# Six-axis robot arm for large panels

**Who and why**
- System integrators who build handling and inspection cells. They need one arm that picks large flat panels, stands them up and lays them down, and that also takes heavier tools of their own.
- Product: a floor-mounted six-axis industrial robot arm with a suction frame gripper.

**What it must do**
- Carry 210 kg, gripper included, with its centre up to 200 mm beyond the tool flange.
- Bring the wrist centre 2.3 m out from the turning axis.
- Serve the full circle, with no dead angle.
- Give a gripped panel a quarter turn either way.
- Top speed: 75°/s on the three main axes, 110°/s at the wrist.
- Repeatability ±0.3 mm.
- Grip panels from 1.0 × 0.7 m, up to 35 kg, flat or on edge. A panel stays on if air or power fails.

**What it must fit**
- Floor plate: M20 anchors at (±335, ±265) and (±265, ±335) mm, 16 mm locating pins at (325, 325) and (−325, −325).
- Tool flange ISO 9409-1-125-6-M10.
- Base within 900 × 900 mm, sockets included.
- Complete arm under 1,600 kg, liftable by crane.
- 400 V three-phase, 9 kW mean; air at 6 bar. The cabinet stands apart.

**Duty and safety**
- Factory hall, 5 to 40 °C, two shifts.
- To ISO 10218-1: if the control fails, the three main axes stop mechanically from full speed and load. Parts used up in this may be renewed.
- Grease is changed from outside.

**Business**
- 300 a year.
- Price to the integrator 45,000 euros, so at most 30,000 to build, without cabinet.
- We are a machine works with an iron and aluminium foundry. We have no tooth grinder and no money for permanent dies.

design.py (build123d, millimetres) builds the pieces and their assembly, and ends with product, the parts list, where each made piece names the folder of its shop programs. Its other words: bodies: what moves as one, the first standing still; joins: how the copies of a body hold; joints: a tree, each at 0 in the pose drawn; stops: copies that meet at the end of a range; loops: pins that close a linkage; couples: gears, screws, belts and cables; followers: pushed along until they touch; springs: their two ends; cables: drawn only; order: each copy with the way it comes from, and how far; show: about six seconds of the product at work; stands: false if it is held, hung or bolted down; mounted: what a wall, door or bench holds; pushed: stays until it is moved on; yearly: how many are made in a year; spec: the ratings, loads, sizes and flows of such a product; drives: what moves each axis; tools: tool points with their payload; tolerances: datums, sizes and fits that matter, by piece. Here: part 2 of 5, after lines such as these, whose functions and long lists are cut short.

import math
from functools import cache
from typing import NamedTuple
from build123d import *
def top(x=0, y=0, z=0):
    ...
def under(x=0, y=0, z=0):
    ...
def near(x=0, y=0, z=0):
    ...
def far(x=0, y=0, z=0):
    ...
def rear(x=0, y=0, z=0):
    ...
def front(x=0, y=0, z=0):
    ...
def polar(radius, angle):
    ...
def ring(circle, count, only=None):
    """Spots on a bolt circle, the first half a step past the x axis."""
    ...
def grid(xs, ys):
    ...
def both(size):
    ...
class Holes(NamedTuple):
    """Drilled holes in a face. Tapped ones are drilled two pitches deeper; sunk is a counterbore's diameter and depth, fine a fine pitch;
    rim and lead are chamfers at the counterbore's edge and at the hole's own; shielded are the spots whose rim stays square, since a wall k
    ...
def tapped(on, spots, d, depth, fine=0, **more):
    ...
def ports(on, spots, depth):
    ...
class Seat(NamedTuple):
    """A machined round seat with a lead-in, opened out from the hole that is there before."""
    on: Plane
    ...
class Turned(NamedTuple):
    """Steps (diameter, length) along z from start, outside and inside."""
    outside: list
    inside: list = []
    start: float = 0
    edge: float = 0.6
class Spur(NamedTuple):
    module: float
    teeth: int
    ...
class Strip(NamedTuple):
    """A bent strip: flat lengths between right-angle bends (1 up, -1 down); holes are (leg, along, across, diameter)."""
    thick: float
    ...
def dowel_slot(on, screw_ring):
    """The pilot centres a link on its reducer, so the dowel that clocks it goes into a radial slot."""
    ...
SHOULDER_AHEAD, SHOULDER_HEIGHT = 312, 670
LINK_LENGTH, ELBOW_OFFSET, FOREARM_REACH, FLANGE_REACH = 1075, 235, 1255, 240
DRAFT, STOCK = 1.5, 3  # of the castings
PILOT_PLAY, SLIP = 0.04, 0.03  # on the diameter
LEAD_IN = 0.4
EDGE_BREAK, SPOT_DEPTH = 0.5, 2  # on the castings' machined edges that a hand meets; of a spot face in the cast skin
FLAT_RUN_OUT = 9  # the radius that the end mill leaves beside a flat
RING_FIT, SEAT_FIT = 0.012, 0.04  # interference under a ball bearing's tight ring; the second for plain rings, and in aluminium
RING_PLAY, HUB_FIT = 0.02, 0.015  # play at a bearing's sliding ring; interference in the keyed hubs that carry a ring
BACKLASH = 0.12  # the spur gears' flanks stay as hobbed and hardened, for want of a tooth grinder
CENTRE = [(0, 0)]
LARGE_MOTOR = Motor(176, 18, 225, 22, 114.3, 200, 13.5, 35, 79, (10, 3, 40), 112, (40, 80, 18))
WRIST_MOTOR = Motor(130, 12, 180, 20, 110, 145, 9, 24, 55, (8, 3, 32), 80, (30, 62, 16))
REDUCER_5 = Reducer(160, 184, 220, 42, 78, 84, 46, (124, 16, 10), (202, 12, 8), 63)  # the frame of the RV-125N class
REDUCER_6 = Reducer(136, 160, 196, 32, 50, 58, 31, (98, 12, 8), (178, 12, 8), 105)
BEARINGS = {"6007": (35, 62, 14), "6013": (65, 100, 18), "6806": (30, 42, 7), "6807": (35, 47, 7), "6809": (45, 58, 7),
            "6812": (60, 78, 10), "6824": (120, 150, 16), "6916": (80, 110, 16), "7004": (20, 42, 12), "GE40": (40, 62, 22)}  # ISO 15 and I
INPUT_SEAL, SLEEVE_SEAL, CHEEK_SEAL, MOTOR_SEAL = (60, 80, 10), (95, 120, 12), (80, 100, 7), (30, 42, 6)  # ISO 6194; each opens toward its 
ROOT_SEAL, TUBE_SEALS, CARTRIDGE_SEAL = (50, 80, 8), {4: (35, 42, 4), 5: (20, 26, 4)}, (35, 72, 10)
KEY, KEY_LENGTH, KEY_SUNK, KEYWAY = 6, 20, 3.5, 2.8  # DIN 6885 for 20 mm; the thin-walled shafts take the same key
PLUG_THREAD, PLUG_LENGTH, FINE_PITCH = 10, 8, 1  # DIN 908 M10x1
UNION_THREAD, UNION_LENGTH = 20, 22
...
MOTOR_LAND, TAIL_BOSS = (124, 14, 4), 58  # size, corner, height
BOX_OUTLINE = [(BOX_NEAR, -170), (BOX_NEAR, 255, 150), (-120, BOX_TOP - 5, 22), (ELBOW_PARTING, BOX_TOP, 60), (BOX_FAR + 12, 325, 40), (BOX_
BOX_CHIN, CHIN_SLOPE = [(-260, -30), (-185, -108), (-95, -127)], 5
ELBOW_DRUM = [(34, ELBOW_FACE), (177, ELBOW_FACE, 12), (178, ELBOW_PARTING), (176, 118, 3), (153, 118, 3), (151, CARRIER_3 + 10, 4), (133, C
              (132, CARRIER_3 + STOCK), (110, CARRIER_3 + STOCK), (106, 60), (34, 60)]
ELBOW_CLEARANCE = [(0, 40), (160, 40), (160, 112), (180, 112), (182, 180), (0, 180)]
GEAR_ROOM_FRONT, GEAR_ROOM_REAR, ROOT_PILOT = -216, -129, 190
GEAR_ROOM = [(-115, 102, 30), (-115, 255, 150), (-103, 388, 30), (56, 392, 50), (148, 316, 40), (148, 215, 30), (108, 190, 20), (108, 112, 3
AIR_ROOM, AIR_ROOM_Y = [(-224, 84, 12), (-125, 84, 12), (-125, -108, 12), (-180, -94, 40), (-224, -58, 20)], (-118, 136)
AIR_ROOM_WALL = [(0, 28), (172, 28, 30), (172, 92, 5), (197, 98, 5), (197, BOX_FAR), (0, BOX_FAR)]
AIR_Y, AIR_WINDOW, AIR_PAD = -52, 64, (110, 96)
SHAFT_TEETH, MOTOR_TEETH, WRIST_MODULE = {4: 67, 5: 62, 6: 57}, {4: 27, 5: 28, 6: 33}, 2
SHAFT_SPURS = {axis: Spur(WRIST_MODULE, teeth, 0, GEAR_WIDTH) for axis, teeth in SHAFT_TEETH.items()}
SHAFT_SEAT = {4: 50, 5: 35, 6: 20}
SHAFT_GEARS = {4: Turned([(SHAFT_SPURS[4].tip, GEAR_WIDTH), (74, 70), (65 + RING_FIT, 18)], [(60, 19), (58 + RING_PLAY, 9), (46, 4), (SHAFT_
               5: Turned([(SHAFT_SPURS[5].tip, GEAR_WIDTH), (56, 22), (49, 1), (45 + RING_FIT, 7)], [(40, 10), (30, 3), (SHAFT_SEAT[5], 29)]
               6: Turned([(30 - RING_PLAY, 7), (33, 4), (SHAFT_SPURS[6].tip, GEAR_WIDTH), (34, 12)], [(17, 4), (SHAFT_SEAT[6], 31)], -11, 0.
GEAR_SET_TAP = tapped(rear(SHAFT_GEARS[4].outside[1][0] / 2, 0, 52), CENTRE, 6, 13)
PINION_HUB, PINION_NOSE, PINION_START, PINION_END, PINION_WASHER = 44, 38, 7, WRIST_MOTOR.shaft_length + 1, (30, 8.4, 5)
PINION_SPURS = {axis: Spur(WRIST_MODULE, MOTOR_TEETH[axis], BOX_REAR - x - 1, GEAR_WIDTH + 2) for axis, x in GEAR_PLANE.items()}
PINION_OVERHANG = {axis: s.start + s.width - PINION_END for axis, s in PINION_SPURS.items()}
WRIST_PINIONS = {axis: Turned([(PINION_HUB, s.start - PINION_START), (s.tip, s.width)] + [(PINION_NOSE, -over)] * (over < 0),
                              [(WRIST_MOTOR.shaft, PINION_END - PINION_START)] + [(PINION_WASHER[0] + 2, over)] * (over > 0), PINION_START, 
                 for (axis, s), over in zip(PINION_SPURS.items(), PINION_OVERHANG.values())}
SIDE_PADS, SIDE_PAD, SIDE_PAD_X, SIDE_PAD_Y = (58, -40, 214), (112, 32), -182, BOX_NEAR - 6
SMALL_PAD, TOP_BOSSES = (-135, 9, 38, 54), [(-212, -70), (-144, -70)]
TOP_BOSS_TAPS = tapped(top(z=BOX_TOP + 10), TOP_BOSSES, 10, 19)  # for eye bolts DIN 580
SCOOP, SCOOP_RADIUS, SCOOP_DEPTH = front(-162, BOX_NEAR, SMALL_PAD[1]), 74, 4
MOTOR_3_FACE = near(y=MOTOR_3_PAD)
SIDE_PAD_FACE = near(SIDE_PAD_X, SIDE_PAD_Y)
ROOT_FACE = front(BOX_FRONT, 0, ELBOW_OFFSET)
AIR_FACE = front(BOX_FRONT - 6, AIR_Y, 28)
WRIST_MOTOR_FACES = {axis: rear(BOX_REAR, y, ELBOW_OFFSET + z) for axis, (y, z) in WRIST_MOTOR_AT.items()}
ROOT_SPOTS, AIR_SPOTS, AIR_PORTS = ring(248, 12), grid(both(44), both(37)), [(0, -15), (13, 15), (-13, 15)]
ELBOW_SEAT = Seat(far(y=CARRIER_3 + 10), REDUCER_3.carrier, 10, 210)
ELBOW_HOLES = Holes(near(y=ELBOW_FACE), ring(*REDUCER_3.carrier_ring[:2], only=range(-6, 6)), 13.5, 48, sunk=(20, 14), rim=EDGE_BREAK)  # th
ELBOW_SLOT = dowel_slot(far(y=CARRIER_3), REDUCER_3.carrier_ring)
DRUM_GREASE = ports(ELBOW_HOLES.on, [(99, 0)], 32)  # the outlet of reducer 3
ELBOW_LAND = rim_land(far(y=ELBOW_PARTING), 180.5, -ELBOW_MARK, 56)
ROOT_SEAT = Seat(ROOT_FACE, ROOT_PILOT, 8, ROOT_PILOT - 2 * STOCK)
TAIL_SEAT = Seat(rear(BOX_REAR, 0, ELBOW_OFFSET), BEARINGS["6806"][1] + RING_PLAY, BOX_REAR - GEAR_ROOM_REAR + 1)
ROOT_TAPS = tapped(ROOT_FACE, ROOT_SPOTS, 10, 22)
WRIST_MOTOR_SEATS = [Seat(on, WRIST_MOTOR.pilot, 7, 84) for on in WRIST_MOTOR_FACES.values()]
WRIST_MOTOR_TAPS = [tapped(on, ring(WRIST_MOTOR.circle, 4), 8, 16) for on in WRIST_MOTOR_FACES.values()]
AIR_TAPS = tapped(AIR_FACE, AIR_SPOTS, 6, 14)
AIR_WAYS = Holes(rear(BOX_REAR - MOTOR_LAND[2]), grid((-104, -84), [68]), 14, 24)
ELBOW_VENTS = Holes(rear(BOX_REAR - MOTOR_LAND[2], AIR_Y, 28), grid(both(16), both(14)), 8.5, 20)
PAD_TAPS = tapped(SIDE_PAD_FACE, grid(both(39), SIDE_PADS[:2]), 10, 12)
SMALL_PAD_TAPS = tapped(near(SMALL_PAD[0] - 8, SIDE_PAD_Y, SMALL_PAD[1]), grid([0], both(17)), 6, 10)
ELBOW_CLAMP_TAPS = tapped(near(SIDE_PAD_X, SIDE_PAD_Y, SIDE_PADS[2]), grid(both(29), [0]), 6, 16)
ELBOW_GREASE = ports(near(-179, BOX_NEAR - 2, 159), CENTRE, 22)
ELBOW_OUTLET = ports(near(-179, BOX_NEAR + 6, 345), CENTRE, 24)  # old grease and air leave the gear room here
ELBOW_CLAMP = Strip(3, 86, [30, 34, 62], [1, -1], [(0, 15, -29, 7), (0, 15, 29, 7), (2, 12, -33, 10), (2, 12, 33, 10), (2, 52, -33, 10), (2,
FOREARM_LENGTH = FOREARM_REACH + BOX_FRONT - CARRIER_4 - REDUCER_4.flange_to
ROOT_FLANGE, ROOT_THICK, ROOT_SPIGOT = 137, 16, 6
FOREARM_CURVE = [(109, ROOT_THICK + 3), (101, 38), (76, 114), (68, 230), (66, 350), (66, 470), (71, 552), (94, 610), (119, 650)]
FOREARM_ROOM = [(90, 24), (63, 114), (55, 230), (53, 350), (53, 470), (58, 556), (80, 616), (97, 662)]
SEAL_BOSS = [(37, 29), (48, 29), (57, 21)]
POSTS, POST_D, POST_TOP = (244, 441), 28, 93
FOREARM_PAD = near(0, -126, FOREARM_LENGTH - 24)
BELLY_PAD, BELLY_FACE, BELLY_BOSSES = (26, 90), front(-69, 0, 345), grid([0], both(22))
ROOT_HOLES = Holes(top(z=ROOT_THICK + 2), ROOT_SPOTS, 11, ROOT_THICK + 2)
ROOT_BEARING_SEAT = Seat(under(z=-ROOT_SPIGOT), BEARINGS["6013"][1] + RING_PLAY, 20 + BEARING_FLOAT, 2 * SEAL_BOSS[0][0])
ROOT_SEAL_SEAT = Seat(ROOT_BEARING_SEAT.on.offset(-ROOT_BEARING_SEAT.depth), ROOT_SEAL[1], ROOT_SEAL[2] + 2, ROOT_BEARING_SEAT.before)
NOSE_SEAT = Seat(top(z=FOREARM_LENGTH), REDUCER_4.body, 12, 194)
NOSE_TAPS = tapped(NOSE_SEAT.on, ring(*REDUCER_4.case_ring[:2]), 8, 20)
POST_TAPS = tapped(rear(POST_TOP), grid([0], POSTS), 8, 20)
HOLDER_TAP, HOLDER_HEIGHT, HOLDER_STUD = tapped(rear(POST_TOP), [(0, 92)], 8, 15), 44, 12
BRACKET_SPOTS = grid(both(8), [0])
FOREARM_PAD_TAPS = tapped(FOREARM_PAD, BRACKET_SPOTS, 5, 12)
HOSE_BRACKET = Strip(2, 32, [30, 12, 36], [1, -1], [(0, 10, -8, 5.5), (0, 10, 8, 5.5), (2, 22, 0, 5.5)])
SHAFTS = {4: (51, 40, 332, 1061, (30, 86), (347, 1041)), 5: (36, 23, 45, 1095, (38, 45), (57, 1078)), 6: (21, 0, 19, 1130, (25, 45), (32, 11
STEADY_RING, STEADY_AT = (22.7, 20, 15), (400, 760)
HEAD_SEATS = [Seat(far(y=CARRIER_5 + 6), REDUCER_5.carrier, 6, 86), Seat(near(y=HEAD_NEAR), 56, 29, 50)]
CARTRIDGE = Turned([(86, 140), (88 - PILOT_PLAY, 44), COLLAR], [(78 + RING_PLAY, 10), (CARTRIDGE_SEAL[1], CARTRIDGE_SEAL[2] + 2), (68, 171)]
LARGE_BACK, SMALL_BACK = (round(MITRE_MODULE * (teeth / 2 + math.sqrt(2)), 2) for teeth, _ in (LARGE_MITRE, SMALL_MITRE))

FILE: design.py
MIDDLE_SPACER, INNER_SPACER = (Turned([(d, round(end - back, 2))], [(bore, round(end - back, 2))], back, 0.3)  # they take the mitres' thrust to the bearings
                               for d, bore, back, end in ((66, 60.1, LARGE_BACK, CARTRIDGE.start), (39, 35.1, SMALL_BACK, 36)))

# ---------------------------------------------------------------- swing housing: origin at the wrist centre, the flange toward -z

CHEEK_RADIUS, SWING_SIDE, SWING_FOOT, FORK_NEAR, FORK_FAR = 110, 112, -168, -73, 80
CROSS_SHAFT, BEVEL_BOX = 115, 36
SWING_TAPER = [(0, SWING_FOOT), (108, SWING_FOOT), (109, -146, 20), (162, -50), (162, 120), (0, 120)]
CASE_FACE, CASE_FLOOR, CASE_RADII, POCKET_RADII = -128, -98, (101, 52), (81, 44)
GEAR_COVER_RADII, GEAR_COVER_THICK = (95, 50), 14
GEAR_COVER_SPOTS = [polar(88, a) for a in (-10, 55, 125, 190)] + grid(both(53), [-88])
IDLER_TEETH, CROSS_TEETH = Spur(WRIST_MODULE, 76, 0, 16), Spur(WRIST_MODULE, 39, 0, 16)
IDLER_GEAR, CROSS_GEAR = (Turned([(s.tip, s.width)], [(20, s.width)]) for s in (IDLER_TEETH, CROSS_TEETH))
# The end screw clamps mitre, shims, inner rings, spacer and side gear against the shaft's head. The spacer is ground to suit the sleeve's land,
# which gives the matched 7004 pair its light preload; the shim behind the mitre sets the mesh.
BEARING_SPAN = 32
# Both sleeves slip into their bores and are screwed down on a shoulder, so fitting them leaves that preload as it is.
SLEEVE_BORES = [(42 - RING_FIT, 15), (36, BEARING_SPAN), (42 - RING_FIT, 12)]
IDLER_SLEEVE = Turned([(HEAD_SEATS[1].d - RING_PLAY, 27), (BEARINGS["6916"][0] - RING_PLAY, 32)], SLEEVE_BORES, 43, 0.8)
CROSS_BORE, CROSS_FLANGE = 60, (84, 9)
BEVEL_SLEEVE = Turned([(CROSS_BORE - RING_PLAY, 50), CROSS_FLANGE], SLEEVE_BORES, IDLER_SLEEVE.start)
IDLER_SLEEVE_HOLES, BEVEL_SLEEVE_HOLES = (Holes(top(z=sleeve.start + sum(length for _, length in sleeve.outside)), spots, 5.5, sleeve.outside[1][1], sunk=(9, 5.5))
                                          for sleeve, spots in ((IDLER_SLEEVE, ring(67, 6)), (BEVEL_SLEEVE, grid(both(32), both(16)))))
BEARING_SPACER = Turned([(25, BEARING_SPAN)], [(20.1, BEARING_SPAN)], start=58, edge=0.3)
BEVEL_SHAFT = Turned([(24, 3), (20 + RING_FIT, 82), (20 - RING_PLAY, 17.5)], start=17)
BEVEL_TAP = tapped(top(z=BEVEL_SHAFT.start + sum(length for _, length in BEVEL_SHAFT.outside)), CENTRE, 6, 14)
END_WASHER, SUNK_HEAD = (28, 5), 13.44  # ISO 10642 M6
BEVEL_KEYS, BEVEL_BEARINGS, BEVEL_SHIMS, SIDE_GEAR_AT, SHORT_KEY = (32, 111.5), (46, 90), (44, 102), 104, 14
POCKET_FLOOR = CASE_FLOOR - 2
COLLAR_SEAT = Seat(near(0, POCKET_FLOOR, -CROSS_SHAFT), CROSS_FLANGE[0] + 1, CROSS_FLANGE[1] - 2, 56, 0)
NEAR_CHEEK_SEATS = [Seat(near(y=POCKET_FLOOR), BEARINGS["6916"][1] - RING_FIT, 20, 94), Seat(near(y=CASE_FLOOR + 18), CHEEK_SEAL[1], 8, 94),
                    Seat(COLLAR_SEAT.on.offset(-COLLAR_SEAT.depth), CROSS_BORE, 51, 56)]
IDLER_SLEEVE_TAPS, BEVEL_SLEEVE_TAPS = tapped(HEAD_SEATS[1].on, IDLER_SLEEVE_HOLES.spots, 5, 11), tapped(NEAR_CHEEK_SEATS[2].on, BEVEL_SLEEVE_HOLES.spots, 5, 11)
FAR_CHEEK_SEAT = Seat(far(y=SWING_SIDE), REDUCER_5.body, SWING_SIDE - FORK_FAR + 3, REDUCER_5.body - 2 * STOCK)
CHEEK_EDGES = (7, 2)  # near and far; the far one leaves a flat for the reducer's flange
HEAD_RELIEF = [(0, 33), (75, 33), (FAR_CHEEK_SEAT.before / 2, 44, 6), (FAR_CHEEK_SEAT.before / 2, SWING_SIDE), (0, SWING_SIDE)]  # round the wrist body's head
FAR_CHEEK_TAPS = tapped(FAR_CHEEK_SEAT.on, ring(*REDUCER_5.case_ring[:2]), 8, 17)
FOOT_SEAT = Seat(under(z=SWING_FOOT), REDUCER_6.body, 9, 58)
TWIST_BEARING_SEAT = Seat(FOOT_SEAT.on.offset(-FOOT_SEAT.depth), BEARINGS["6007"][1] + RING_PLAY, BEARINGS["6007"][2], FOOT_SEAT.before)
FOOT_TAPS = tapped(FOOT_SEAT.on, ring(*REDUCER_6.case_ring[:2]), 8, 20)
GEAR_COVER_TAPS = tapped(near(y=CASE_FACE), GEAR_COVER_SPOTS, 5, 12)
GEAR_COVER_HOLES = Holes(top(z=GEAR_COVER_THICK), GEAR_COVER_SPOTS, 5.5, GEAR_COVER_THICK, sunk=(9.5, 10))
COVER_BRACKET_TAPS = tapped(top(0, -145, GEAR_COVER_THICK), BRACKET_SPOTS, 5, 8)
COVER_BRACKET = HOSE_BRACKET._replace(legs=[22, 12, 108], holes=HOSE_BRACKET.holes[:2] + [(2, 39, 0, 5.5), (2, 99, 0, 5.5)])
BEND_LAND, TWIST_LAND = top(0, FORK_NEAR - 9, CHEEK_RADIUS + 1.5), rear(111, 0, SWING_FOOT + 9)
REDUCER_COVER = Turned([(REDUCER_5.flange, 16)], [(REDUCER_5.body, 9)], edge=1)
REDUCER_COVER_HOLES = Holes(top(z=16), FAR_CHEEK_TAPS.spots, 9, 16, sunk=(14, 10))
SWING_GREASE, COVER_GREASE = ports(far(0, SWING_SIDE, -CROSS_SHAFT - 10), CENTRE, 12), ports(REDUCER_COVER_HOLES.on, CENTRE, 7)  # in and out for the whole wrist
SWING_GREASE_WAY = Holes(SWING_GREASE.on, CENTRE, PLUG_THREAD - FINE_PITCH, 82)
FLANGE_THICK = FLANGE_REACH + SWING_FOOT - REDUCER_6.flange_to
TOOL_FLANGE = Turned([(160, FLANGE_THICK + 5)], [(REDUCER_6.carrier, 5), (40, FLANGE_THICK - 8), (80, 8)], start=-5, edge=1)  # ISO 9409-1-125-6-M10
TOOL_SPOTS, TOOL_PIN = ring(125, 6), [(62.5, 0)]
TOOL_TAPS = tapped(top(z=FLANGE_THICK), TOOL_SPOTS, 10, 16)
TOOL_PIN_HOLE = Holes(top(z=FLANGE_THICK), TOOL_PIN, 10, 12)
FLANGE_HOLES = Holes(top(z=FLANGE_THICK), ring(*REDUCER_6.carrier_ring[:2]), 9, FLANGE_THICK, sunk=(14, 10))
FLANGE_SLOT = dowel_slot(under(), REDUCER_6.carrier_ring)
MARK_ARM_TAPS = tapped(rear(78, 0, 10), BRACKET_SPOTS, 5, 8)
MARK_ARM = HOSE_BRACKET._replace(legs=[20, 25, 40], holes=HOSE_BRACKET.holes[:2])

# ---------------------------------------------------------------- gripper: origin on the tool flange, z up

# The 210 kg are the arm's rating. This gripper is rated for panels of 35 kg: at -0.6 bar its twenty cups hold 2360 N flat and 1180 N on edge.
ADAPTER_THICK, POST_LENGTH, HUB_PLATE, HUB_PLATE_THICK = 17, 84, (300, 250), 10
ADAPTER = Turned([(160, ADAPTER_THICK), (80 - PILOT_PLAY, 6)], start=-ADAPTER_THICK, edge=1)
GRIPPER_POST = (20, 10)
POST_SPOTS, BEAM_SPOTS = grid(both(34), both(34)), grid(both(125), both(110))
ADAPTER_HOLES = Holes(under(z=-ADAPTER_THICK), TOOL_SPOTS, 11, ADAPTER_THICK)
ADAPTER_PIN_HOLE = Holes(under(z=-ADAPTER_THICK), TOOL_PIN, 10.2, ADAPTER_THICK)  # the spigot centres, the pin only clocks
ADAPTER_TAPS = tapped(under(z=-ADAPTER_THICK), POST_SPOTS, 8, ADAPTER_THICK)
BEAM, CROSS_BAR, SIDE_RAIL, MANIFOLD = (840, 25, 20), (660, 30, 10), (540, 40, 15), (160, 30, 25)
BEAM_TOP = -ADAPTER_THICK - POST_LENGTH - HUB_PLATE_THICK
BAR_TOP = BEAM_TOP - BEAM[2]
BAR_STEP, BEAM_Y, RAIL_Y, CUP_YS = 200, 110, 310, (-270, -165, 165, 270)
BAR_XS = [k * BAR_STEP for k in range(-2, 3)]
CUP_D, STEM_ABOVE, STEM_BELOW = 50, 70, 46
MANIFOLD_X, MANIFOLD_SCREWS, PORT_XS, GALLERY_Z = -95, [(-72, -10), (72, 10)], [13 * (k - 4.5) for k in range(10)], 15
SENSOR_X, EJECTOR_AT, EJECTOR, EJECTOR_SPOTS = 238, (-95, 0), (50, 110, 40), grid([0], both(45))
CONDUIT_POST_AT, CONDUIT_POST_LENGTH, CONDUIT_HEADING = (-100, -80), 74, 10
SWITCH, SWITCH_X, SWITCH_SPOTS = (50, 25, 40), 290, grid(both(16), [0])
SWITCH_HOLES = Holes(top(SWITCH_X, 0, BEAM[2]), SWITCH_SPOTS, 5.5, BEAM[2])
BEAM_TAPS = tapped(top(z=BEAM[2]), grid(BAR_XS + list(both(125)), [0]), 8, BEAM[2])
BAR_HOLES = Holes(top(z=CROSS_BAR[2]), grid(both(BEAM_Y) + both(RAIL_Y), [0]), 9, CROSS_BAR[2])
BAR_TAPS = tapped(top(z=CROSS_BAR[2]), grid(CUP_YS, [0]), 12, CROSS_BAR[2], FINE_PITCH)
RAIL_TAPS = [tapped(top(z=SIDE_RAIL[2]), grid(BAR_XS[1:4], [0]), 8, SIDE_RAIL[2]),
             tapped(top(z=SIDE_RAIL[2]), [(MANIFOLD_X + x, y) for x, y in MANIFOLD_SCREWS] + [(SENSOR_X + x, 0) for x in both(18)], 5, SIDE_RAIL[2])]
MANIFOLD_ENDS = [front(-MANIFOLD[0] / 2, 0, GALLERY_Z), rear(MANIFOLD[0] / 2, 0, GALLERY_Z)]
GALLERY = [Holes(on, CENTRE, PLUG_THREAD - FINE_PITCH, MANIFOLD[0] / 2 + 1) for on in MANIFOLD_ENDS]
GALLERY_TAPS = [ports(on, CENTRE, 12) for on in MANIFOLD_ENDS]
PORT_TAPS = tapped(top(z=MANIFOLD[2]), grid(PORT_XS, [0]), 5, 8)
MANIFOLD_HOLES = Holes(top(z=MANIFOLD[2]), MANIFOLD_SCREWS, 5.8, MANIFOLD[2])
SENSOR_BRACKET = Strip(2, 62, [30, 92], [1], [(0, 10, -18, 5.5), (0, 10, 18, 5.5), (1, 22, -12, 5.5), (1, 22, 12, 5.5), (1, 58, 0, 9), (1, 78, -14, 5.5), (1, 78, 14, 5.5)])
SENSOR_APRON, APRON_DROP, APRON_WINDOW, WINDOW_DROP = (88, 58, 2), 28, (24, 32), 54  # it hangs between bracket and sensor; drops are from their screws

# ---------------------------------------------------------------- harness

WRAP_D, CONDUIT_D, POWER_D, SIGNAL_D, VALVE_CABLE_D, AIR_D, CUP_HOSE_D = 60, 30, 13, 8, 6, 10, 6
ARM_WRAP_D, ELBOW_LOOP_RADIUS = 50, 215  # the wrap of the eleven leads that go on past axis 2, and its bend behind the elbow


# ================================================================ features that several pieces share

def outline(corners):
    """A closed outline through corners (x, y) or (x, y, radius)."""
    area = sum(a[0] * b[1] - a[1] * b[0] for a, b in zip(corners, corners[1:] + corners[:1]))
    with BuildSketch() as sketch:
        with BuildLine():
            Polyline(*[c[:2] for c in corners[::1 if area > 0 else -1]], close=True)
        make_face()
        for x, y, *radius in corners:
            if radius:
                fillet(sketch.vertices().sort_by_distance((x, y, 0))[0], radius[0])
    return sketch.face()


def flipped(corners):
    """The same outline, for a plane that faces the other way."""
    return outline([(x, -y, *radius) for x, y, *radius in corners])


def disc(d, spots=CENTRE):
    with BuildSketch() as sketch:
        with Locations(*spots):
            Circle(d / 2)
    return sketch.sketch


def oblong(width, height, corner):
    with BuildSketch() as sketch:
        RectangleRounded(width, height, corner)
    return sketch.sketch


def pear(large, small, apart):
    """Two circles and their tangents; the small one lies toward -y."""
    lean = math.degrees(math.asin((large - small) / apart))
    (x0, y0), (x1, y1) = polar(large, -lean), polar(small, -lean)
    with BuildSketch() as sketch:
        with BuildLine():
            ThreePointArc((x0, y0), (0, large), (-x0, y0))
            Line((-x0, y0), (-x1, y1 - apart))
            ThreePointArc((-x1, y1 - apart), (0, -apart - small), (x1, y1 - apart))
            Line((x1, y1 - apart), (x0, y0))
        make_face()
    return sketch.sketch


def spun(section, on=Plane.XY):
    """A section (radius, height) revolved about the normal of a plane."""
    with BuildPart() as part:
        revolve(Plane.XZ * outline(section), Axis.Z)
    return on * part.part


def pad(sketch, on, height, edge=0, draft=DRAFT):
    """A sketch raised from a plane with draft, its top edge rounded."""
    with BuildPart() as part:
        extrude(sketch, height, taper=draft)
        if edge:
            fillet(part.edges().group_by(Axis.Z)[-1], edge)
    return on * part.part


def raised(land):
    return pad(Pos(-land.depth / 2, 0) * oblong(land.depth, land.width, 4), land.foot, land.height)


def mark_pad(on):
    return pad(oblong(ZERO_MARK[0] + 6, ZERO_MARK[1] + 4, 3), on.offset(-8), 8)


def blend(part, feature, radius):
    """Adds a feature, with a fillet where it meets what was there before."""
    before = part.part
    add(feature)
    fillet(new_edges(before, feature, combined=part.part), radius)


def mouth(r, z, edge):
    """The section of a bore's edge, square or chamfered."""
    return [(r + edge, z), (r, z - edge)] if edge else [(r, z)]


def rims(shape, on):
    """The outlines of the faces that lie in a plane."""
    return [face.outer_wire() for face in shape.faces().filter_by(on) if abs(on.to_local_coords(face.center()).Z) < 1e-3]


def break_edges(part, *planes):
    chamfer([edge for on in planes for rim in rims(part.part, on) for edge in rim.edges()], EDGE_BREAK)


def hole_form(holes, rim):
    r, (sunk_d, sunk_depth) = holes.d / 2, holes.sunk
    counterbore = [*mouth(sunk_d / 2, 0, rim), (sunk_d / 2, -sunk_depth)] if sunk_d else []
    section = [(0, 0), *counterbore, *mouth(r, -sunk_depth, holes.lead), (r, -holes.depth)]
    if holes.tapped:
        r = round(holes.d - holes.pitch, 1) / 2
        section += [(r, -holes.depth), (r, -holes.depth - 2 * holes.pitch)]
    return spun(section + [(0, section[-1][1] - r / math.tan(math.radians(59)))])


def cut_holes(*groups):
    for holes in groups:
        forms = {rim: hole_form(holes, rim) for rim in {0, holes.rim}}
        add([place * forms[holes.rim * (spot not in holes.shielded)] for spot, place in zip(holes.spots, holes.places(holes.sunk[1]))], mode=Mode.SUBTRACT)


def cut_flat(flat):
    centre = flat.on.offset(FLAT_RUN_OUT).origin
    extrude(Plane((centre.X, centre.Y, flat.low), flat.on.x_dir, (0, 0, 1)) * key_outline(flat.width + 2 * FLAT_RUN_OUT, 2 * FLAT_RUN_OUT), flat.high - flat.low, mode=Mode.SUBTRACT)


def cut_slot(slot):
    extrude(slot.on * key_outline(slot.length, slot.width), -slot.depth, mode=Mode.SUBTRACT)


def cut_seats(*seats):
    for seat in seats:
        r = seat.d / 2
        add(spun([(0, 0), *mouth(r, 0, seat.lead), (r, -seat.depth), (0, -seat.depth)], seat.on), mode=Mode.SUBTRACT)


def rod(d, start, end, on=Plane.XY, mode=Mode.ADD):
    with Locations(on.offset((start + end) / 2)):
        Cylinder(d / 2, abs(end - start), mode=mode)


def hexagon(across, start, end, mode=Mode.ADD):
    with BuildSketch(Plane.XY.offset(start)) as sketch:
        RegularPolygon(across / 2, 6, major_radius=False)
    extrude(sketch.sketch, end - start, mode=mode)


def contour(steps, start, edge, inward, open_end=True):
    """Points (radius, z) along turned steps, with a chamfer on each outside corner. inward: -1 for the outside, 1 for a bore."""
    points, z = [], start
    for k, (d, length) in enumerate(steps):
        ends = []
        for other in (k - 1, k + 1):
            drop = (steps[other][0] - d) / 2 * inward if 0 <= other < len(steps) else 2 * edge * (open_end or other < 0)
            ends.append(max(min(edge, drop / 2, length / 3), 0))
        points += [(d / 2 + inward * ends[0], z)] * bool(ends[0]) + [(d / 2, z + ends[0]), (d / 2, z + length - ends[1])] + [(d / 2 + inward * ends[1], z + length)] * bool(ends[1])
        z += length
    return points


def turned(shape):
    """The solid of revolution of turned steps."""
    length, bored = (sum(step[1] for step in steps) for steps in (shape.outside, shape.inside))
    inside = contour(shape.inside, shape.start, shape.edge, 1, bored == length)
    axis = [] if bored == length else [(0, shape.start + length), (0, shape.start + bored)]
    return spun(contour(shape.outside, shape.start, shape.edge, -1) + axis + inside[::-1])


def half_gap(module, teeth, radius):
    """Half the angle of the gap between two 20 degree involute teeth, at a radius."""
    involute = lambda a: math.tan(a) - a
    pitch, pressure = module * teeth / 2, math.radians(20)
    at = math.acos(min(pitch * math.cos(pressure) / radius, 1))
    return math.degrees((math.pi * module / 2 + BACKLASH) / (2 * pitch) + involute(at) - involute(pressure))


def cut_teeth(spur):
    """Cuts the gaps of a spur gear, leaving a tooth on the x axis."""
    pitch = spur.module * spur.teeth / 2
    root, past = pitch - 1.25 * spur.module, spur.tip / 2 + 0.2
    foot = max(root, pitch * math.cos(math.radians(20)))
    flanks = [[polar(r, (k + 0.5) * 360 / spur.teeth + side * half_gap(spur.module, spur.teeth, r)) for r in (root, foot, pitch, past)] for k in range(spur.teeth) for side in (-1, 1)]
    edges = [Edge.make_three_point_arc(*flank[1:]) for flank in flanks] + [Edge.make_line(*flank[:2]) for flank in flanks if foot > root]
    edges += [Edge.make_line(a[-(k % 2)], b[-(k % 2)]) for k, (a, b) in enumerate(zip(flanks, flanks[1:] + flanks[:1]))]
    extrude(Pos(0, 0, spur.start) * Face(Wire.make_circle(past + 1), [Wire(edges)]), spur.width, dir=(0, 0, 1), mode=Mode.SUBTRACT)


def cut_keyway(bore, start, end, width=KEY, depth=KEYWAY):
    with Locations((0, 0, start)):
        Box(bore / 2 + depth, width, end - start, align=(Align.MIN, Align.CENTER, Align.MIN), mode=Mode.SUBTRACT)


def key_bed(d, z):
    """The floor of a key seat on the +x side of a shaft."""
    return Plane((d / 2 - KEY_SUNK, 0, z), (0, 0, 1), (1, 0, 0))


def key_outline(length, width=KEY):
    with BuildSketch() as sketch:
        SlotOverall(length, width)
    return sketch.sketch


def strip_legs(strip):
    """Where each flat of a bent strip starts: x along it, z through the sheet. The inside radius is one thickness."""
    places = [Location()]
    for length, fold in zip(strip.legs, strip.folds):
        lift = 2 * strip.thick if fold > 0 else -strip.thick
        places.append(places[-1] * Pos(length, 0, lift) * Rot(0, -90 * fold, 0) * Pos(0, 0, -lift))
    return places


def bent(strip):
    legs, t = strip_legs(strip), strip.thick
    with BuildPart() as part:
        for place, length, fold in zip(legs, strip.legs, strip.folds + [0]):
            with Locations(place):
                Box(length, strip.width, t, align=(Align.MIN, Align.CENTER, Align.MIN))
            if fold:
                with BuildSketch(Plane(place * rear(length, 0, t / 2).location)):
                    Rectangle(strip.width, t)
                revolve(axis=Axis((place * Pos(length, 0, 2 * t if fold > 0 else -t)).position, (0, -fold, 0)), revolution_arc=90)
        for leg, along, across, d in strip.holes:
            rod(d, 0, t, Plane(legs[leg] * Pos(along, across)), Mode.SUBTRACT)
    return part.part

# ================================================================ base

@cache
def base_skin():
    with BuildPart() as part:
        add(pad(oblong(FOOT, FOOT, FOOT_CORNER), top(z=FOOT_RELIEF), FOOT_HEIGHT - FOOT_RELIEF, 5))
        for x, y in grid(both(300), both(300)):
            add(pad(oblong(FOOT_PAD, FOOT_PAD, 54), under(x, y, FOOT_RELIEF), FOOT_RELIEF))
        blend(part, spun(BASE_OUTSIDE), 6)
        for angle in both(45):
            add(pad(oblong(2 * FOOT, BASE_RIB, 8), top(z=30).rotated((0, 0, angle)), 190) & spun(BASE_RIB_SECTION))
        with BuildSketch(PANEL_FACE):
            add(outline([(-PANEL_BOX[0] / 2 - 4, FOOT_RELIEF - PANEL_Z), (PANEL_BOX[0] / 2 + 4, FOOT_RELIEF - PANEL_Z),
                         (PANEL_BOX[0] / 2, PANEL_BOX[1] / 2, 12), (-PANEL_BOX[0] / 2, PANEL_BOX[1] / 2, 12)]))
        extrude(amount=-250)
        add(raised(BASE_LAND))
        # bed and lugs of the slider that stops axis 1
        x, floor = STOP_LINE.origin.X, STOP_BED + STOCK
        add(pad(oblong(SLIDER[0] + 10, 2 * LUG_FACE, 6), top(x, 0, floor - 22), 22))
        add(pad(oblong(FOLD_ROOM[0], 2 * LUG_FACE - 60, 8), under(x, 0, floor), FOLD_ROOM[1] + STOCK, 3, 10), mode=Mode.SUBTRACT)
        gap = pad(oblong(2 * STOP_LUG[0], 2 * (LUG_FACE - STOCK - 2), 4), top(x, 0, floor), STOP_LUG_TOP - STOP_BED, draft=-DRAFT)
        for y in both(STOP_LUG_AT):
            add(pad(oblong(*STOP_LUG), top(x, y, 30), STOP_LUG_TOP - 30, 4) - gap)
    return part.part


@cache
def base_room():
    with BuildPart() as part:
        add(spun(BASE_ROOM))
        extrude(PANEL_FACE * oblong(*PANEL_WINDOW, 12), 14, both=True)
        loft([PANEL_FACE.offset(-14) * oblong(*PANEL_WINDOW, 12), PASSAGE_MOUTH * oblong(*PASSAGE, 12)])
        extrude(PASSAGE_MOUTH * oblong(*PASSAGE, 12), -155)
        extrude(near(STOP_LINE.origin.X, 0, LUG_ROOM_Z) * oblong(*LUG_ROOM), LUG_ROOM_REACH, both=True)
        rod(DECK_SEATS[1].before, DECK_UNDER, DECK_RIM)
    return part.part


def make_base():
    with BuildPart() as part:
        add(base_skin())
        add(base_room(), mode=Mode.SUBTRACT)
        cut_seats(*DECK_SEATS)
        extrude(top(STOP_LINE.origin.X, 0, STOP_BED) * oblong(STOP_LUG[0], 2 * LUG_FACE, 1), STOP_LUG_TOP - STOP_BED, mode=Mode.SUBTRACT)
        cut_flat(DRAIN_FLAT)
        cut_holes(ANCHOR_HOLES, DATUM_HOLES, LIFTING_TAPS, DECK_HOLES, SLEEVE_TAPS, RISER_TAP, PANEL_TAPS, *DRAIN_WAYS, BASE_DRAIN, *STOP_BAR_HOLES, STOP_SCREW_TAP)
    return part.part


def make_stop_bar():
    with BuildPart() as part:
        add(turned(STOP_BAR))
        cut_holes(STOP_SCREW_HOLE)
    return part.part


def make_stop_slider():
    with BuildPart() as part:
        with Locations((0, SLIDER_MIDDLE)):
            Box(*SLIDER)
        cut_seats(*SLIDER_SEATS, SLIDER_BORE)
    return part.part


def make_crush_tube():
    with BuildPart() as part:
        add(tube(*CRUSH_TUBE))
        cut_holes(*FOLD_STARTERS)
    return part.part


SLEEVE_HOLES = Holes(top(z=8), SLEEVE_SPOTS, 7, 8)


def make_cable_sleeve():
    with BuildPart() as part:
        add(turned(SLEEVE))
        cut_holes(SLEEVE_HOLES)
    return part.part


PANEL_SOCKET_TAPS = tapped(top(z=PANEL_THICK), [(s.at[0] + u, s.at[1] + v) for s in SOCKETS for u, v in s.screws], 4, PANEL_THICK)
PANEL_DOOR_TAPS = tapped(top(DOOR_AT, 0, PANEL_THICK), DOOR_SCREWS, 4, PANEL_THICK)
PANEL_EARTH_TAP = tapped(top(z=PANEL_THICK), [EARTH_STUD], 6, PANEL_THICK)
PANEL_THREADS = [PANEL_SOCKET_TAPS, PANEL_DOOR_TAPS, PANEL_EARTH_TAP]


def panel_blank():
    with BuildSketch() as sketch:
        RectangleRounded(*PANEL, 10)
        add(disc(7, PANEL_TAPS.spots), mode=Mode.SUBTRACT)
        add(disc(UNION_THREAD + 0.5, [AIR_INLET]), mode=Mode.SUBTRACT)
        for socket in SOCKETS:
            with Locations(socket.at):
                RectangleRounded(*socket.window, 3, mode=Mode.SUBTRACT)
        with Locations((DOOR_AT, 0)):
            RectangleRounded(*DOOR_WINDOW, 3, mode=Mode.SUBTRACT)
    return sketch.sketch


def make_connector_panel():
    with BuildPart() as part:
        extrude(panel_blank(), PANEL_THICK)
        break_edges(part, top(z=PANEL_THICK))
        cut_holes(*PANEL_THREADS)
    return part.part


def make_battery_door():
    with BuildPart() as part:
        with BuildSketch():
            RectangleRounded(*DOOR, 6)
            add(disc(4.5, DOOR_SCREWS), mode=Mode.SUBTRACT)
            add(disc(4.2, BOARD_HOLES), mode=Mode.SUBTRACT)
        extrude(amount=DOOR_THICK)
    return part.part


def make_battery_board():
    with BuildPart() as part:
        with BuildSketch():
            Rectangle(*BOARD)
            add(disc(3.2, BOARD_HOLES), mode=Mode.SUBTRACT)
            add(disc(2.64, CELL_PEGS), mode=Mode.SUBTRACT)
        extrude(amount=BOARD_THICK)
    return part.part


def make_centre_gear():
    with BuildPart() as part:
        add(turned(CENTRE_GEAR))
        cut_holes(CENTRE_GEAR_HOLES)
        cut_teeth(CENTRE_TEETH)
    return part.part


TABLE_KEYWAY = (LARGE_MOTOR.shaft, TABLE_PINION.start, 56, LARGE_MOTOR.key[0], 3.3)  # DIN 6885


def make_table_pinion():
    with BuildPart() as part:
        add(turned(TABLE_PINION))
        cut_keyway(*TABLE_KEYWAY)
        cut_teeth(PINION_TEETH)
    return part.part


# ================================================================ carousel

@cache
def carousel_casting():
    half_wall = WALL_PARTING - WALL_NEAR
    with BuildPart() as part:
        # the upright wall, the cheek under the shoulder, their pockets and ribs
        add(pad(outline(WALL_OUTLINE), near(y=WALL_PARTING), half_wall, 4))
        add(pad(flipped(WALL_OUTLINE), far(y=WALL_PARTING), half_wall, 4))
        add(pad(outline(CHEEK_OUTLINE), near(y=WALL_NEAR + 5), WALL_NEAR + 5 - CHEEK_NEAR, 8))
        add(pad(flipped(WALL_POCKET), far(y=WALL_NEAR), 18, 6, 8), mode=Mode.SUBTRACT)
        add(pad(outline(FAR_POCKET), near(y=WALL_FAR), 22, 6, 8), mode=Mode.SUBTRACT)
        add(pad(outline(CHEEK_POCKET), near(y=WALL_FAR - 20), 48, 6, 3), mode=Mode.SUBTRACT)
        add(pad(outline(EYE_LUG), near(y=WALL_PARTING), 16, 4))
        add(pad(flipped(EYE_LUG), far(y=WALL_PARTING), 16, 4))
        add(pad(outline(CHEEK_FOOT), top(z=CHEEK_FOOT_UNDER), TABLE_TOP + 4 - CHEEK_FOOT_UNDER, 6))
        for x in CHEEK_RIBS:
            blend(part, pad(outline(CHEEK_RIB), rear(x), 8, 5, 0) + pad(flipped(CHEEK_RIB), front(x), 8, 5, 0), 4)
        # the shoulder drum and its motor pad
        shoulder = far(-SHOULDER_AHEAD, 0, SHOULDER_HEIGHT)
        with BuildSketch(mode=Mode.PRIVATE) as rib:
            Circle(DRUM_RIB)
            add(outline([(0, 0), *(polar(2 * DRUM_RIB, angle) for angle in DRUM_RIB_ANGLES)]), mode=Mode.INTERSECT)
        add(pad(rib.sketch, near(-SHOULDER_AHEAD, WALL_PARTING, SHOULDER_HEIGHT), WALL_PARTING - DRUM_RIB_Y, 5))
        rod(380, -40, 120, shoulder, Mode.SUBTRACT)
        add(spun(SHOULDER_DRUM, shoulder))
        add(pad(oblong(MOTOR_PAD, MOTOR_PAD, MOTOR_PAD_CORNER), MOTOR_2_FACE.offset(-8), 8))
        rod(PEDESTAL_BORE, -40, 60, shoulder, Mode.SUBTRACT)
        for land in (*SHOULDER_BLOCKS, DRUM_LAND):
            add(raised(land))
        # the far ear of the balancer, on its box
        box = extrude(near(y=FAR_EAR + 10) * outline(EAR_BOX), FAR_EAR + 10 - WALL_PARTING, mode=Mode.PRIVATE)
        add(box - pad(disc(2 * TABLE_RADIUS - 60), top(), TABLE_TOP - 10, draft=0))
        blend(part, pad(outline(EAR_OUTLINE), near(y=FAR_EAR + EAR / 2), EAR / 2, 5), 6)
        add(pad(flipped(EAR_OUTLINE), far(y=FAR_EAR + EAR / 2), EAR / 2, 5))
        add(pad(outline(EAR_POCKET), near(y=FAR_EAR + EAR), 40, 4, 3), mode=Mode.SUBTRACT)
        extrude(near(y=FAR_EAR + EAR) * outline(EAR_ROOM), FAR_EAR + EAR - WALL_FAR, mode=Mode.SUBTRACT)
        extrude(top(z=TABLE_TOP - 5) * disc(SCREW_WELL, SCREW_WELLS), 80, mode=Mode.SUBTRACT)
        for seat in TRUNNION_SEATS:
            add(pad(disc(TRUNNION_PAD), seat.on.offset(-6), 6))
            rod(seat.before, 0, -seat.depth, seat.on, Mode.SUBTRACT)
        # the turntable and the pedestal of motor 1
        add(spun(TABLE_SECTION))
        add(mark_pad(TABLE_LAND))
        add(pad(oblong(*DOG_RIB, 5), under(DOG_RIB_X, 0, TABLE_UNDER + 32), 31, 2, 0))
        add(pad(oblong(*STOP_DOG, 5), under(STOP_DOG_X, 0, TABLE_UNDER + 32), TABLE_UNDER + 32 - STOP_DOG_UNDER, 2, 0))
        neck, flange = PEDESTAL_D / 2, PEDESTAL_TOP - PEDESTAL_FLANGE[1]
        blend(part, spun([(0, 350), (neck, 350), (neck, flange - 2, 8), (neck + 12, flange + 1), (0, flange + 1)], top(*MOTOR_1_AT)), 6)
        extrude(MOTOR_1_FACE * oblong(PEDESTAL_FLANGE[0], PEDESTAL_FLANGE[0], 16), -PEDESTAL_FLANGE[1])
        rod(PEDESTAL_BORE, 325, PEDESTAL_TOP, top(*MOTOR_1_AT), Mode.SUBTRACT)
        add(spun([(0, GEAR_ROOF), (51, GEAR_ROOF), (51, 405), (40, 440), (0, 440)]), mode=Mode.SUBTRACT)
    return part.part


def make_carousel():
    with BuildPart() as part:
        add(carousel_casting())
        break_edges(part, MOTOR_1_FACE, MOTOR_2_FACE)
        for on in TRUNNION_FACES:
            r = rims(part.part, on)[0].edge().radius
            add(spun([(r - EDGE_BREAK, 0), (r + EDGE_BREAK, 0), (r + EDGE_BREAK, -2 * EDGE_BREAK)], on), mode=Mode.SUBTRACT)
        cut_seats(*TABLE_SEATS, *motor_seats(MOTOR_1_FACE), *motor_seats(MOTOR_2_FACE), SHOULDER_SEAT, *TRUNNION_SEATS)
        cut_flat(EARTH_FLAT)
        cut_holes(TABLE_HOLES, TABLE_GREASE, motor_taps(MOTOR_1_FACE), motor_taps(MOTOR_2_FACE), SHOULDER_HOLES, *TRUNNION_TAPS, WALL_HOLES, EAR_HOLES, *SHOULDER_BUFFER_TAPS,
                  CLAMP_TAPS, STAY_TAPS, EAR_HOLDER_TAP, SHOULDER_GREASE, WALL_EYE_TAP, FOOT_EARTH_TAP)
        cut_slot(TABLE_SLOT)
    return part.part


def stop_buffer(size):
    with BuildPart() as part:
        add(turned(size.steps))
        cut_holes(BUFFER_HOLE)
    return part.part


def make_stop_buffer():
    return stop_buffer(LARGE_BUFFER)


def make_small_stop_buffer():
    return stop_buffer(SMALL_BUFFER)


def make_harness_clamp():
    return bent(HARNESS_CLAMP)


def make_harness_stay():
    return bent(HARNESS_STAY)


def make_zero_mark():
    with BuildPart() as part:
        extrude(oblong(*ZERO_MARK[:2], 1), ZERO_MARK[2])
        with Locations((0, 0, ZERO_MARK[2])):
            Box(*ZERO_TICK, align=(Align.CENTER, Align.CENTER, Align.MAX), mode=Mode.SUBTRACT)
    return part.part


# ================================================================ link arm

def link_beam(wall=0):
    """The beam between the hubs, or with a wall the room inside it: flat on the near side, crowned on the far side."""
    with BuildPart() as part:
        for z, ahead, behind, back in LINK_ROWS:
            x0, x1, y0, y1 = ahead + wall, behind - wall, LINK_NEAR + wall, back - wall
            with BuildSketch(top(z=z)):
                add(outline([(x0, y0, LINK_EDGE), (x1, y0, LINK_EDGE), (x1 - LINK_LEAN_IN, y1, LINK_CROWN - wall), (x0 + LINK_LEAN_IN, y1, LINK_CROWN - wall)]))
        loft()
    return part.part


def link_hubs():
    """For each hub: its axis, radius, far face, reducer face and seat."""
    return [(far(z=z).rotated((0, 90 if z else -90, 0)), radius, back, seat.on.origin.Y, seat) for z, (radius, back), seat in zip((0, LINK_LENGTH), (LOWER_HUB, UPPER_HUB), LINK_SEATS)]


@cache
def link_skin():
    with BuildPart() as part:
        add(link_beam())
        for axis, radius, back, face, seat in link_hubs():
            add(spun([(0, face), (radius - 3, face), (radius, LINK_PARTING), (radius - 4, back - 6, 34), (HUB_COVER / 2 + 6, back - 5), (HUB_COVER / 2 + 2, back), (0, back)], axis))
        for lug, y in ((BACK_LUG, STOP_LUG_Y), (FRONT_LUG, STOP_LUG_Y), (SPARE_LUG, SPARE_LUG_Y)):
            add(pad(outline(lug), near(y=LINK_PARTING), LINK_PARTING - y, 5))
        add(pad(flipped(FRONT_LUG), far(y=LINK_PARTING), FRONT_LUG_FAR - LINK_PARTING, 5))
        add(pad(outline(ELBOW_STOP), near(0, LINK_PARTING, LINK_LENGTH), LINK_PARTING - ELBOW_STOP_Y, 2))
        for land in LINK_LANDS + LIFTING_LANDS:
            add(raised(land))
        crank = Rot(0, 0, 90) * pear(110, CRANK_BOSS, CRANK)
        add(pad(crank, near(y=LINK_PARTING), LINK_PARTING - CRANK_NEAR, 5))
        add(pad(crank, far(y=LINK_PARTING), CRANK_FACE - 5 - LINK_PARTING, 5))
        add(pad(disc(66), CRANK_SEAT.on.offset(-8), 8))
        for axis, radius, back, face, seat in link_hubs():
            floor = face + seat.depth + 5
            add(spun([(0, face - 40), (radius + 2, face - 40), (radius + 0.5, face - 3), (radius - 2.5, face), (seat.before / 2, face), (seat.before / 2 - 1, floor, 4), (0, floor)], axis), mode=Mode.SUBTRACT)
    return part.part


@cache
def link_room():
    with BuildPart() as part:
        add(link_beam(LINK_WALL))
        for axis, radius, back, face, seat in link_hubs():
            add(spun([(0, face), (radius + 12, face), (radius - 4, HUB_FLOOR + 4), (radius - 60, HUB_FLOOR + 4), (radius - 60, back), (0, back)], axis), mode=Mode.SUBTRACT)
        with Locations((0, 0, LINK_LENGTH / 2)):
            Box(600, 800, LINK_LENGTH - 150, mode=Mode.INTERSECT)
        for axis, radius, back, face, seat in link_hubs():
            add(spun([(0, HUB_FLOOR), (radius - 20, HUB_FLOOR, 12), (radius - 23, back - HUB_ROOF, 20), (HUB_COVER / 2 + 5, back - HUB_ROOF),
                      (HUB_COVER / 2 - 5, back - HUB_LEDGE), (HUB_WINDOW / 2, back - HUB_LEDGE), (HUB_WINDOW / 2, back + 10), (0, back + 10)], axis))
    return part.part


def make_link_arm():
    with BuildPart() as part:
        add(link_skin())
        add(link_room(), mode=Mode.SUBTRACT)
        cut_seats(*LINK_SEATS, CRANK_SEAT)
        cut_holes(*LINK_TAPS, *HUB_TAPS, FLOOR_HOLES, *LINK_GREASE_WAYS, *LINK_GREASE, CRANK_TAP, *LINK_EYE_TAPS)
    return part.part


GROMMET_HOLE = WRAP_D + 16


def make_hub_cover():
    """One half; the two close round the harness after it is laid in with its plugs."""
    with BuildPart() as part:
        with BuildSketch():
            Circle(HUB_COVER / 2)
            Circle(GROMMET_HOLE / 2, mode=Mode.SUBTRACT)
            add(disc(7, HUB_COVER_SPOTS), mode=Mode.SUBTRACT)
            split(bisect_by=far(y=0.2))
        extrude(amount=HUB_COVER_THICK)
    return part.part


def make_hub_stay():
    return bent(HUB_STAY)


# ================================================================ balancer

@cache
def can_skin():
    with BuildPart() as part:
        add(spun(CAN_OUTSIDE))
        for seat, _ in CAN_BEARING_SEATS:
            blend(part, pad(disc(96), seat.on.offset(-36), 36, draft=5), 6)
    return part.part


def make_balancer_can():
    with BuildPart() as part:
        add(can_skin())
        add(spun(CAN_ROOM), mode=Mode.SUBTRACT)
        cut_seats(CAN_SEAT, *CAN_BEARING_SEATS[0], *CAN_BEARING_SEATS[1])
        cut_holes(CAP_TAPS, CAN_COVER_TAPS)
    return part.part

def make_balancer_cap():
    with BuildPart() as part:
        add(turned(BALANCER_CAP))
        cut_holes(*CAP_HOLES)
    return part.part


def make_balancer_cover():
    with BuildPart() as part:
        with BuildSketch():
            Circle(CAN_COVER / 2)
            add(disc(11, CAN_COVER_TAPS.spots), mode=Mode.SUBTRACT)
        extrude(amount=CAN_COVER_THICK)
    return part.part


def make_balancer_rod():
    r, (rise, run) = ROD_D / 2, ROD_LEAD
    with BuildPart() as part:
        add(spun([(0, 0), (r - rise, 0), (r, run), (r, ROD_LENGTH - run), (r - rise, ROD_LENGTH), (0, ROD_LENGTH)]))
        with Locations(*ROD_FLATS):
            Box(ROD_D, FLAT_LENGTH, ROD_D, align=(Align.CENTER, Align.CENTER, Align.MIN), mode=Mode.SUBTRACT)
        cut_holes(*ROD_TAPS)
    return part.part


def eye_outline():
    with BuildSketch() as sketch:
        Circle(EYE_RADIUS)
        Polygon((0, -EYE_RADIUS), (EYE_REACH - 20, -EYE_RADIUS), (EYE_REACH, -24), (EYE_REACH, 24), (EYE_REACH - 20, EYE_RADIUS), (0, EYE_RADIUS), align=None)
    return sketch.sketch


def make_rod_eye():
    with BuildPart() as part:
        extrude(eye_outline(), EYE_WIDTH / 2, both=True)
        cut_seats(*EYE_SEATS)
        cut_holes(EYE_TAP)
    return part.part


def make_balancer_piston():
    return turned(PISTON)


def make_rod_guide():
    with BuildPart() as part:
        add(turned(ROD_GUIDE))
        cut_holes(GUIDE_TAPS)
    return part.part


def make_trunnion_pin():
    with BuildPart() as part:
        add(turned(TRUNNION_PIN))
        cut_holes(TRUNNION_HOLES)
    return part.part


def make_crank_pin():
    return turned(CRANK_PIN)


def make_crank_spacer():
    return turned(CRANK_SPACER)


def tube(outside, bore, length):
    with BuildPart() as part:
        rod(outside, 0, length)
        rod(bore, 0, length, mode=Mode.SUBTRACT)
    return part.part


def spring(which):
    wire, outside, _ = SPRINGS[which]
    return tube(outside, outside - 2 * wire, SPRING_FITTED)


def make_outer_spring():
    return spring("outer")


def make_middle_spring():
    return spring("middle")


def make_inner_spring():
    return spring("inner")


# ================================================================ elbow

@cache
def elbow_skin():
    with BuildPart() as part:
        # the gearbox, with its chin rounded off toward the front
        extrude(rear(BOX_FRONT + ROOT_BOSS[1]) * outline(BOX_OUTLINE), BOX_REAR - MOTOR_LAND[2] - BOX_FRONT - ROOT_BOSS[1])
        with BuildSketch(near(y=BOX_NEAR - 5)) as chin:
            with BuildLine():
                ThreePointArc(*BOX_CHIN)
                Polyline(BOX_CHIN[2], (BOX_CHIN[2][0], -220), (BOX_CHIN[0][0], -220), BOX_CHIN[0])
            make_face()
        extrude(amount=330, dir=(0, *polar(1, -CHIN_SLOPE)), mode=Mode.SUBTRACT)
        fillet([e for e in part.edges() if e.bounding_box().size.X < 1 or e.center().Z < 0], BOX_EDGE)
        # the drum round reducer 3
        add(spun(ELBOW_CLEARANCE, far()), mode=Mode.SUBTRACT)
        add(spun(ELBOW_DRUM, far()))
        add(pad(oblong(ELBOW_PAD, ELBOW_PAD, MOTOR_PAD_CORNER), MOTOR_3_FACE.offset(-8), 8))
        rod(PEDESTAL_BORE, 0, 70, far(), Mode.SUBTRACT)
        # pads for the wrist motors, the harness clamp, the air plate, the buffers and the user's equipment
        for on in WRIST_MOTOR_FACES.values():
            extrude(on * oblong(MOTOR_LAND[0], *MOTOR_LAND[:2]), -14)
        rod(TAIL_BOSS, -14, 0, TAIL_SEAT.on)
        rod(ROOT_BOSS[0], -20, 0, ROOT_FACE)
        for z in SIDE_PADS:
            blend(part, pad(oblong(*SIDE_PAD, 14), near(SIDE_PAD_X, SIDE_PAD_Y + 8, z), 8, draft=10), 2.5)
        blend(part, pad(oblong(*SMALL_PAD[2:], 6), near(SMALL_PAD[0] - 3, SIDE_PAD_Y + 8, SMALL_PAD[1]), 8, draft=10), 2.5)
        blend(part, pad(oblong(*AIR_PAD, 12), AIR_FACE.offset(-13), 13), 4)
        add(pad(disc(24), ELBOW_GREASE.on.offset(-4), 4, draft=10))
        add(pad(disc(20), ELBOW_OUTLET.on.offset(-6), 6, draft=10))
        for x, y in TOP_BOSSES:
            blend(part, pad(disc(24), top(x, y, BOX_TOP - 10), 20, 1.5, 3), 4)
        for land in (*ELBOW_BLOCKS, ELBOW_LAND):
            add(raised(land))
    return part.part


def elbow_scoop():
    """The dished hollow between the two lower pads."""
    return Pos(0, SCOOP_DEPTH - SCOOP_RADIUS) * spun([(0, 0), (SCOOP_RADIUS, 0, 12), (SCOOP_RADIUS, 84), (0, 84)], SCOOP)


@cache
def elbow_rooms():
    """The gear room with its four openings, and the room below it that the air hose passes through."""
    with BuildPart() as part:
        extrude(rear(GEAR_ROOM_FRONT) * outline(GEAR_ROOM), GEAR_ROOM_REAR - GEAR_ROOM_FRONT)
        fillet([e for e in part.edges() if e.bounding_box().size.X < 1], 6)
        extrude(near(y=AIR_ROOM_Y[1]) * outline(AIR_ROOM), AIR_ROOM_Y[1] - AIR_ROOM_Y[0])
        fillet([e for e in part.edges(Select.LAST) if e.bounding_box().size.Y < 1], 6)
        add(spun(AIR_ROOM_WALL, far()), mode=Mode.SUBTRACT)
        rod(ROOT_SEAT.before, -40, 10, ROOT_FACE)
        rod(AIR_WINDOW, -40, 10, AIR_FACE)
        for seat in WRIST_MOTOR_SEATS:
            rod(seat.before, -40, 10, seat.on)
    return part.part


def make_elbow_housing():
    with BuildPart() as part:
        add(elbow_skin())
        break_edges(part, MOTOR_3_FACE, SIDE_PAD_FACE, AIR_FACE)
        add(elbow_scoop(), mode=Mode.SUBTRACT)
        add(elbow_rooms(), mode=Mode.SUBTRACT)
        cut_seats(ELBOW_SEAT, *motor_seats(MOTOR_3_FACE), ROOT_SEAT, TAIL_SEAT, *WRIST_MOTOR_SEATS)
        cut_holes(ELBOW_HOLES, motor_taps(MOTOR_3_FACE), ROOT_TAPS, *WRIST_MOTOR_TAPS, AIR_TAPS, AIR_WAYS, ELBOW_VENTS, PAD_TAPS, SMALL_PAD_TAPS, ELBOW_CLAMP_TAPS,
                  ELBOW_GREASE, ELBOW_OUTLET, DRUM_GREASE, *ELBOW_BUFFER_TAPS, TOP_BOSS_TAPS)
        cut_slot(ELBOW_SLOT)
    return part.part


GLAND_TAP = tapped(top(z=PANEL_THICK), AIR_PORTS[1:], 12, PANEL_THICK, 1.5)  # EN 60423


def air_plate_blank():
    with BuildSketch() as sketch:
        RectangleRounded(AIR_PAD[0] - 2, AIR_PAD[1] - 2, 10)
        add(disc(7, AIR_SPOTS), mode=Mode.SUBTRACT)
        add(disc(UNION_THREAD + 0.5, AIR_PORTS[:1]), mode=Mode.SUBTRACT)
    return sketch.sketch


def make_air_plate():
    with BuildPart() as part:
        extrude(air_plate_blank(), PANEL_THICK)
        cut_holes(GLAND_TAP)
    return part.part


def make_elbow_clamp():
    return bent(ELBOW_CLAMP)


def gear_keyway(axis):
    blank = SHAFT_GEARS[axis]
    return SHAFT_SEAT[axis], blank.start, blank.start + sum(length for _, length in blank.outside)


def shaft_gear(axis):
    with BuildPart() as part:
        add(turned(SHAFT_GEARS[axis]))
        cut_keyway(*gear_keyway(axis))
        if axis == 4:
            cut_holes(GEAR_SET_TAP)
        cut_teeth(SHAFT_SPURS[axis])
    return part.part


def make_roll_gear():
    return shaft_gear(4)


def make_bend_gear():
    return shaft_gear(5)


def make_twist_gear():
    return shaft_gear(6)


def pinion_keyway(axis):
    return WRIST_MOTOR.shaft, PINION_START, PINION_END + max(PINION_OVERHANG[axis], 0), WRIST_MOTOR.key[0], 3.3  # DIN 6885


def wrist_pinion(axis):
    with BuildPart() as part:
        add(turned(WRIST_PINIONS[axis]))
        cut_keyway(*pinion_keyway(axis))
        cut_teeth(PINION_SPURS[axis])
    return part.part


def make_roll_pinion():
    return wrist_pinion(4)


def make_bend_pinion():
    return wrist_pinion(5)


def make_twist_pinion():
    return wrist_pinion(6)


# ================================================================ forearm

@cache
def forearm_skin():
    with BuildPart() as part:
        with BuildSketch(Plane.XZ.rotated((0, 0, 90))):
            with BuildLine():
                Spline(*FOREARM_CURVE)
                Polyline(FOREARM_CURVE[-1], (122, 660), (122, FOREARM_LENGTH), (0, FOREARM_LENGTH), (0, -ROOT_SPIGOT), ((ROOT_PILOT - PILOT_PLAY) / 2, -ROOT_SPIGOT),
                         ((ROOT_PILOT - PILOT_PLAY) / 2, 0), (ROOT_FLANGE, 0), (ROOT_FLANGE, ROOT_THICK), (ROOT_FLANGE - 2, ROOT_THICK + 2), (112, ROOT_THICK + 2), FOREARM_CURVE[0])
            make_face()
        revolve(axis=Axis.Z)
        for place in POST_TAPS.places() + HOLDER_TAP.places():
            blend(part, pad(disc(POST_D + 4), Plane(place * Rot(0, 0, 90)).offset(-34), 34, draft=3), 5)
        add(pad(oblong(38, 34, 6), FOREARM_PAD.offset(-14), 14, draft=5))
        add(pad(oblong(*BELLY_PAD, 6), BELLY_FACE.offset(-8), 8, 1, 10))
        for spot in BELLY_BOSSES:
            add(pad(disc(18, [spot]), BELLY_FACE, 3, 1, 10))
    return part.part


@cache
def forearm_room():
    with BuildPart() as part:
        with BuildSketch(Plane.XZ):
            with BuildLine():
                Spline(*FOREARM_ROOM)
                Polyline(FOREARM_ROOM[-1], (FOREARM_ROOM[-1][0], FOREARM_LENGTH + 10), (0, FOREARM_LENGTH + 10), (0, -20), (SEAL_BOSS[0][0], -20), *SEAL_BOSS, FOREARM_ROOM[0])
            make_face()
        revolve(axis=Axis.Z)
    return part.part


def make_forearm():
    with BuildPart() as part:
        add(forearm_skin())
        add(forearm_room(), mode=Mode.SUBTRACT)
        cut_seats(ROOT_BEARING_SEAT, ROOT_SEAL_SEAT, NOSE_SEAT)
        cut_holes(ROOT_HOLES, NOSE_TAPS, POST_TAPS, HOLDER_TAP, FOREARM_PAD_TAPS)
    return part.part


def shaft_ends(axis):
    """The ground ends (diameter, from, to): tight fits, but a slip fit under the roll gear."""
    _, _, start, end, (ahead, behind), _ = SHAFTS[axis]
    return [(SHAFT_SEAT[axis] + HUB_FIT, start, start + ahead), (SHAFT_SEAT[axis] + (-RING_PLAY if axis == 4 else HUB_FIT), end - behind, end)]


def steady_grooves():
    return [(STEADY_RING[1], z, z + STEADY_RING[2] + 0.2) for z in STEADY_AT]


def tube_seal_seat(axis):
    _, outside, width = TUBE_SEALS[axis]
    return Seat(top(z=SHAFTS[axis][3]), outside, width + 0.5, outside - 0.5, LEAD_IN)


def long_shaft(axis):
    stock, bore, start, end, (ahead, behind), keys = SHAFTS[axis]
    with BuildPart() as part:
        rod(stock, start + ahead, end - behind)
        for ground in shaft_ends(axis):
            rod(*ground)
        chamfer([part.edges().sort_by(Axis.Z)[k] for k in (0, -1)], LEAD_IN)
        if bore:
            rod(bore, start, end, mode=Mode.SUBTRACT)
            seat = tube_seal_seat(axis)
            cut_holes(Holes(seat.on, CENTRE, seat.before, seat.depth))
            cut_seats(seat)
        for d, a, b in steady_grooves() * (not bore):
            add(Pos(0, 0, a) * tube(stock + 1, d, b - a), mode=Mode.SUBTRACT)
        for z in keys:
            extrude(key_bed(SHAFT_SEAT[axis], z) * key_outline(KEY_LENGTH), KEY, mode=Mode.SUBTRACT)
    return part.part


def make_outer_shaft():
    return long_shaft(4)


def make_middle_shaft():
    return long_shaft(5)


def make_inner_shaft():
    return long_shaft(6)
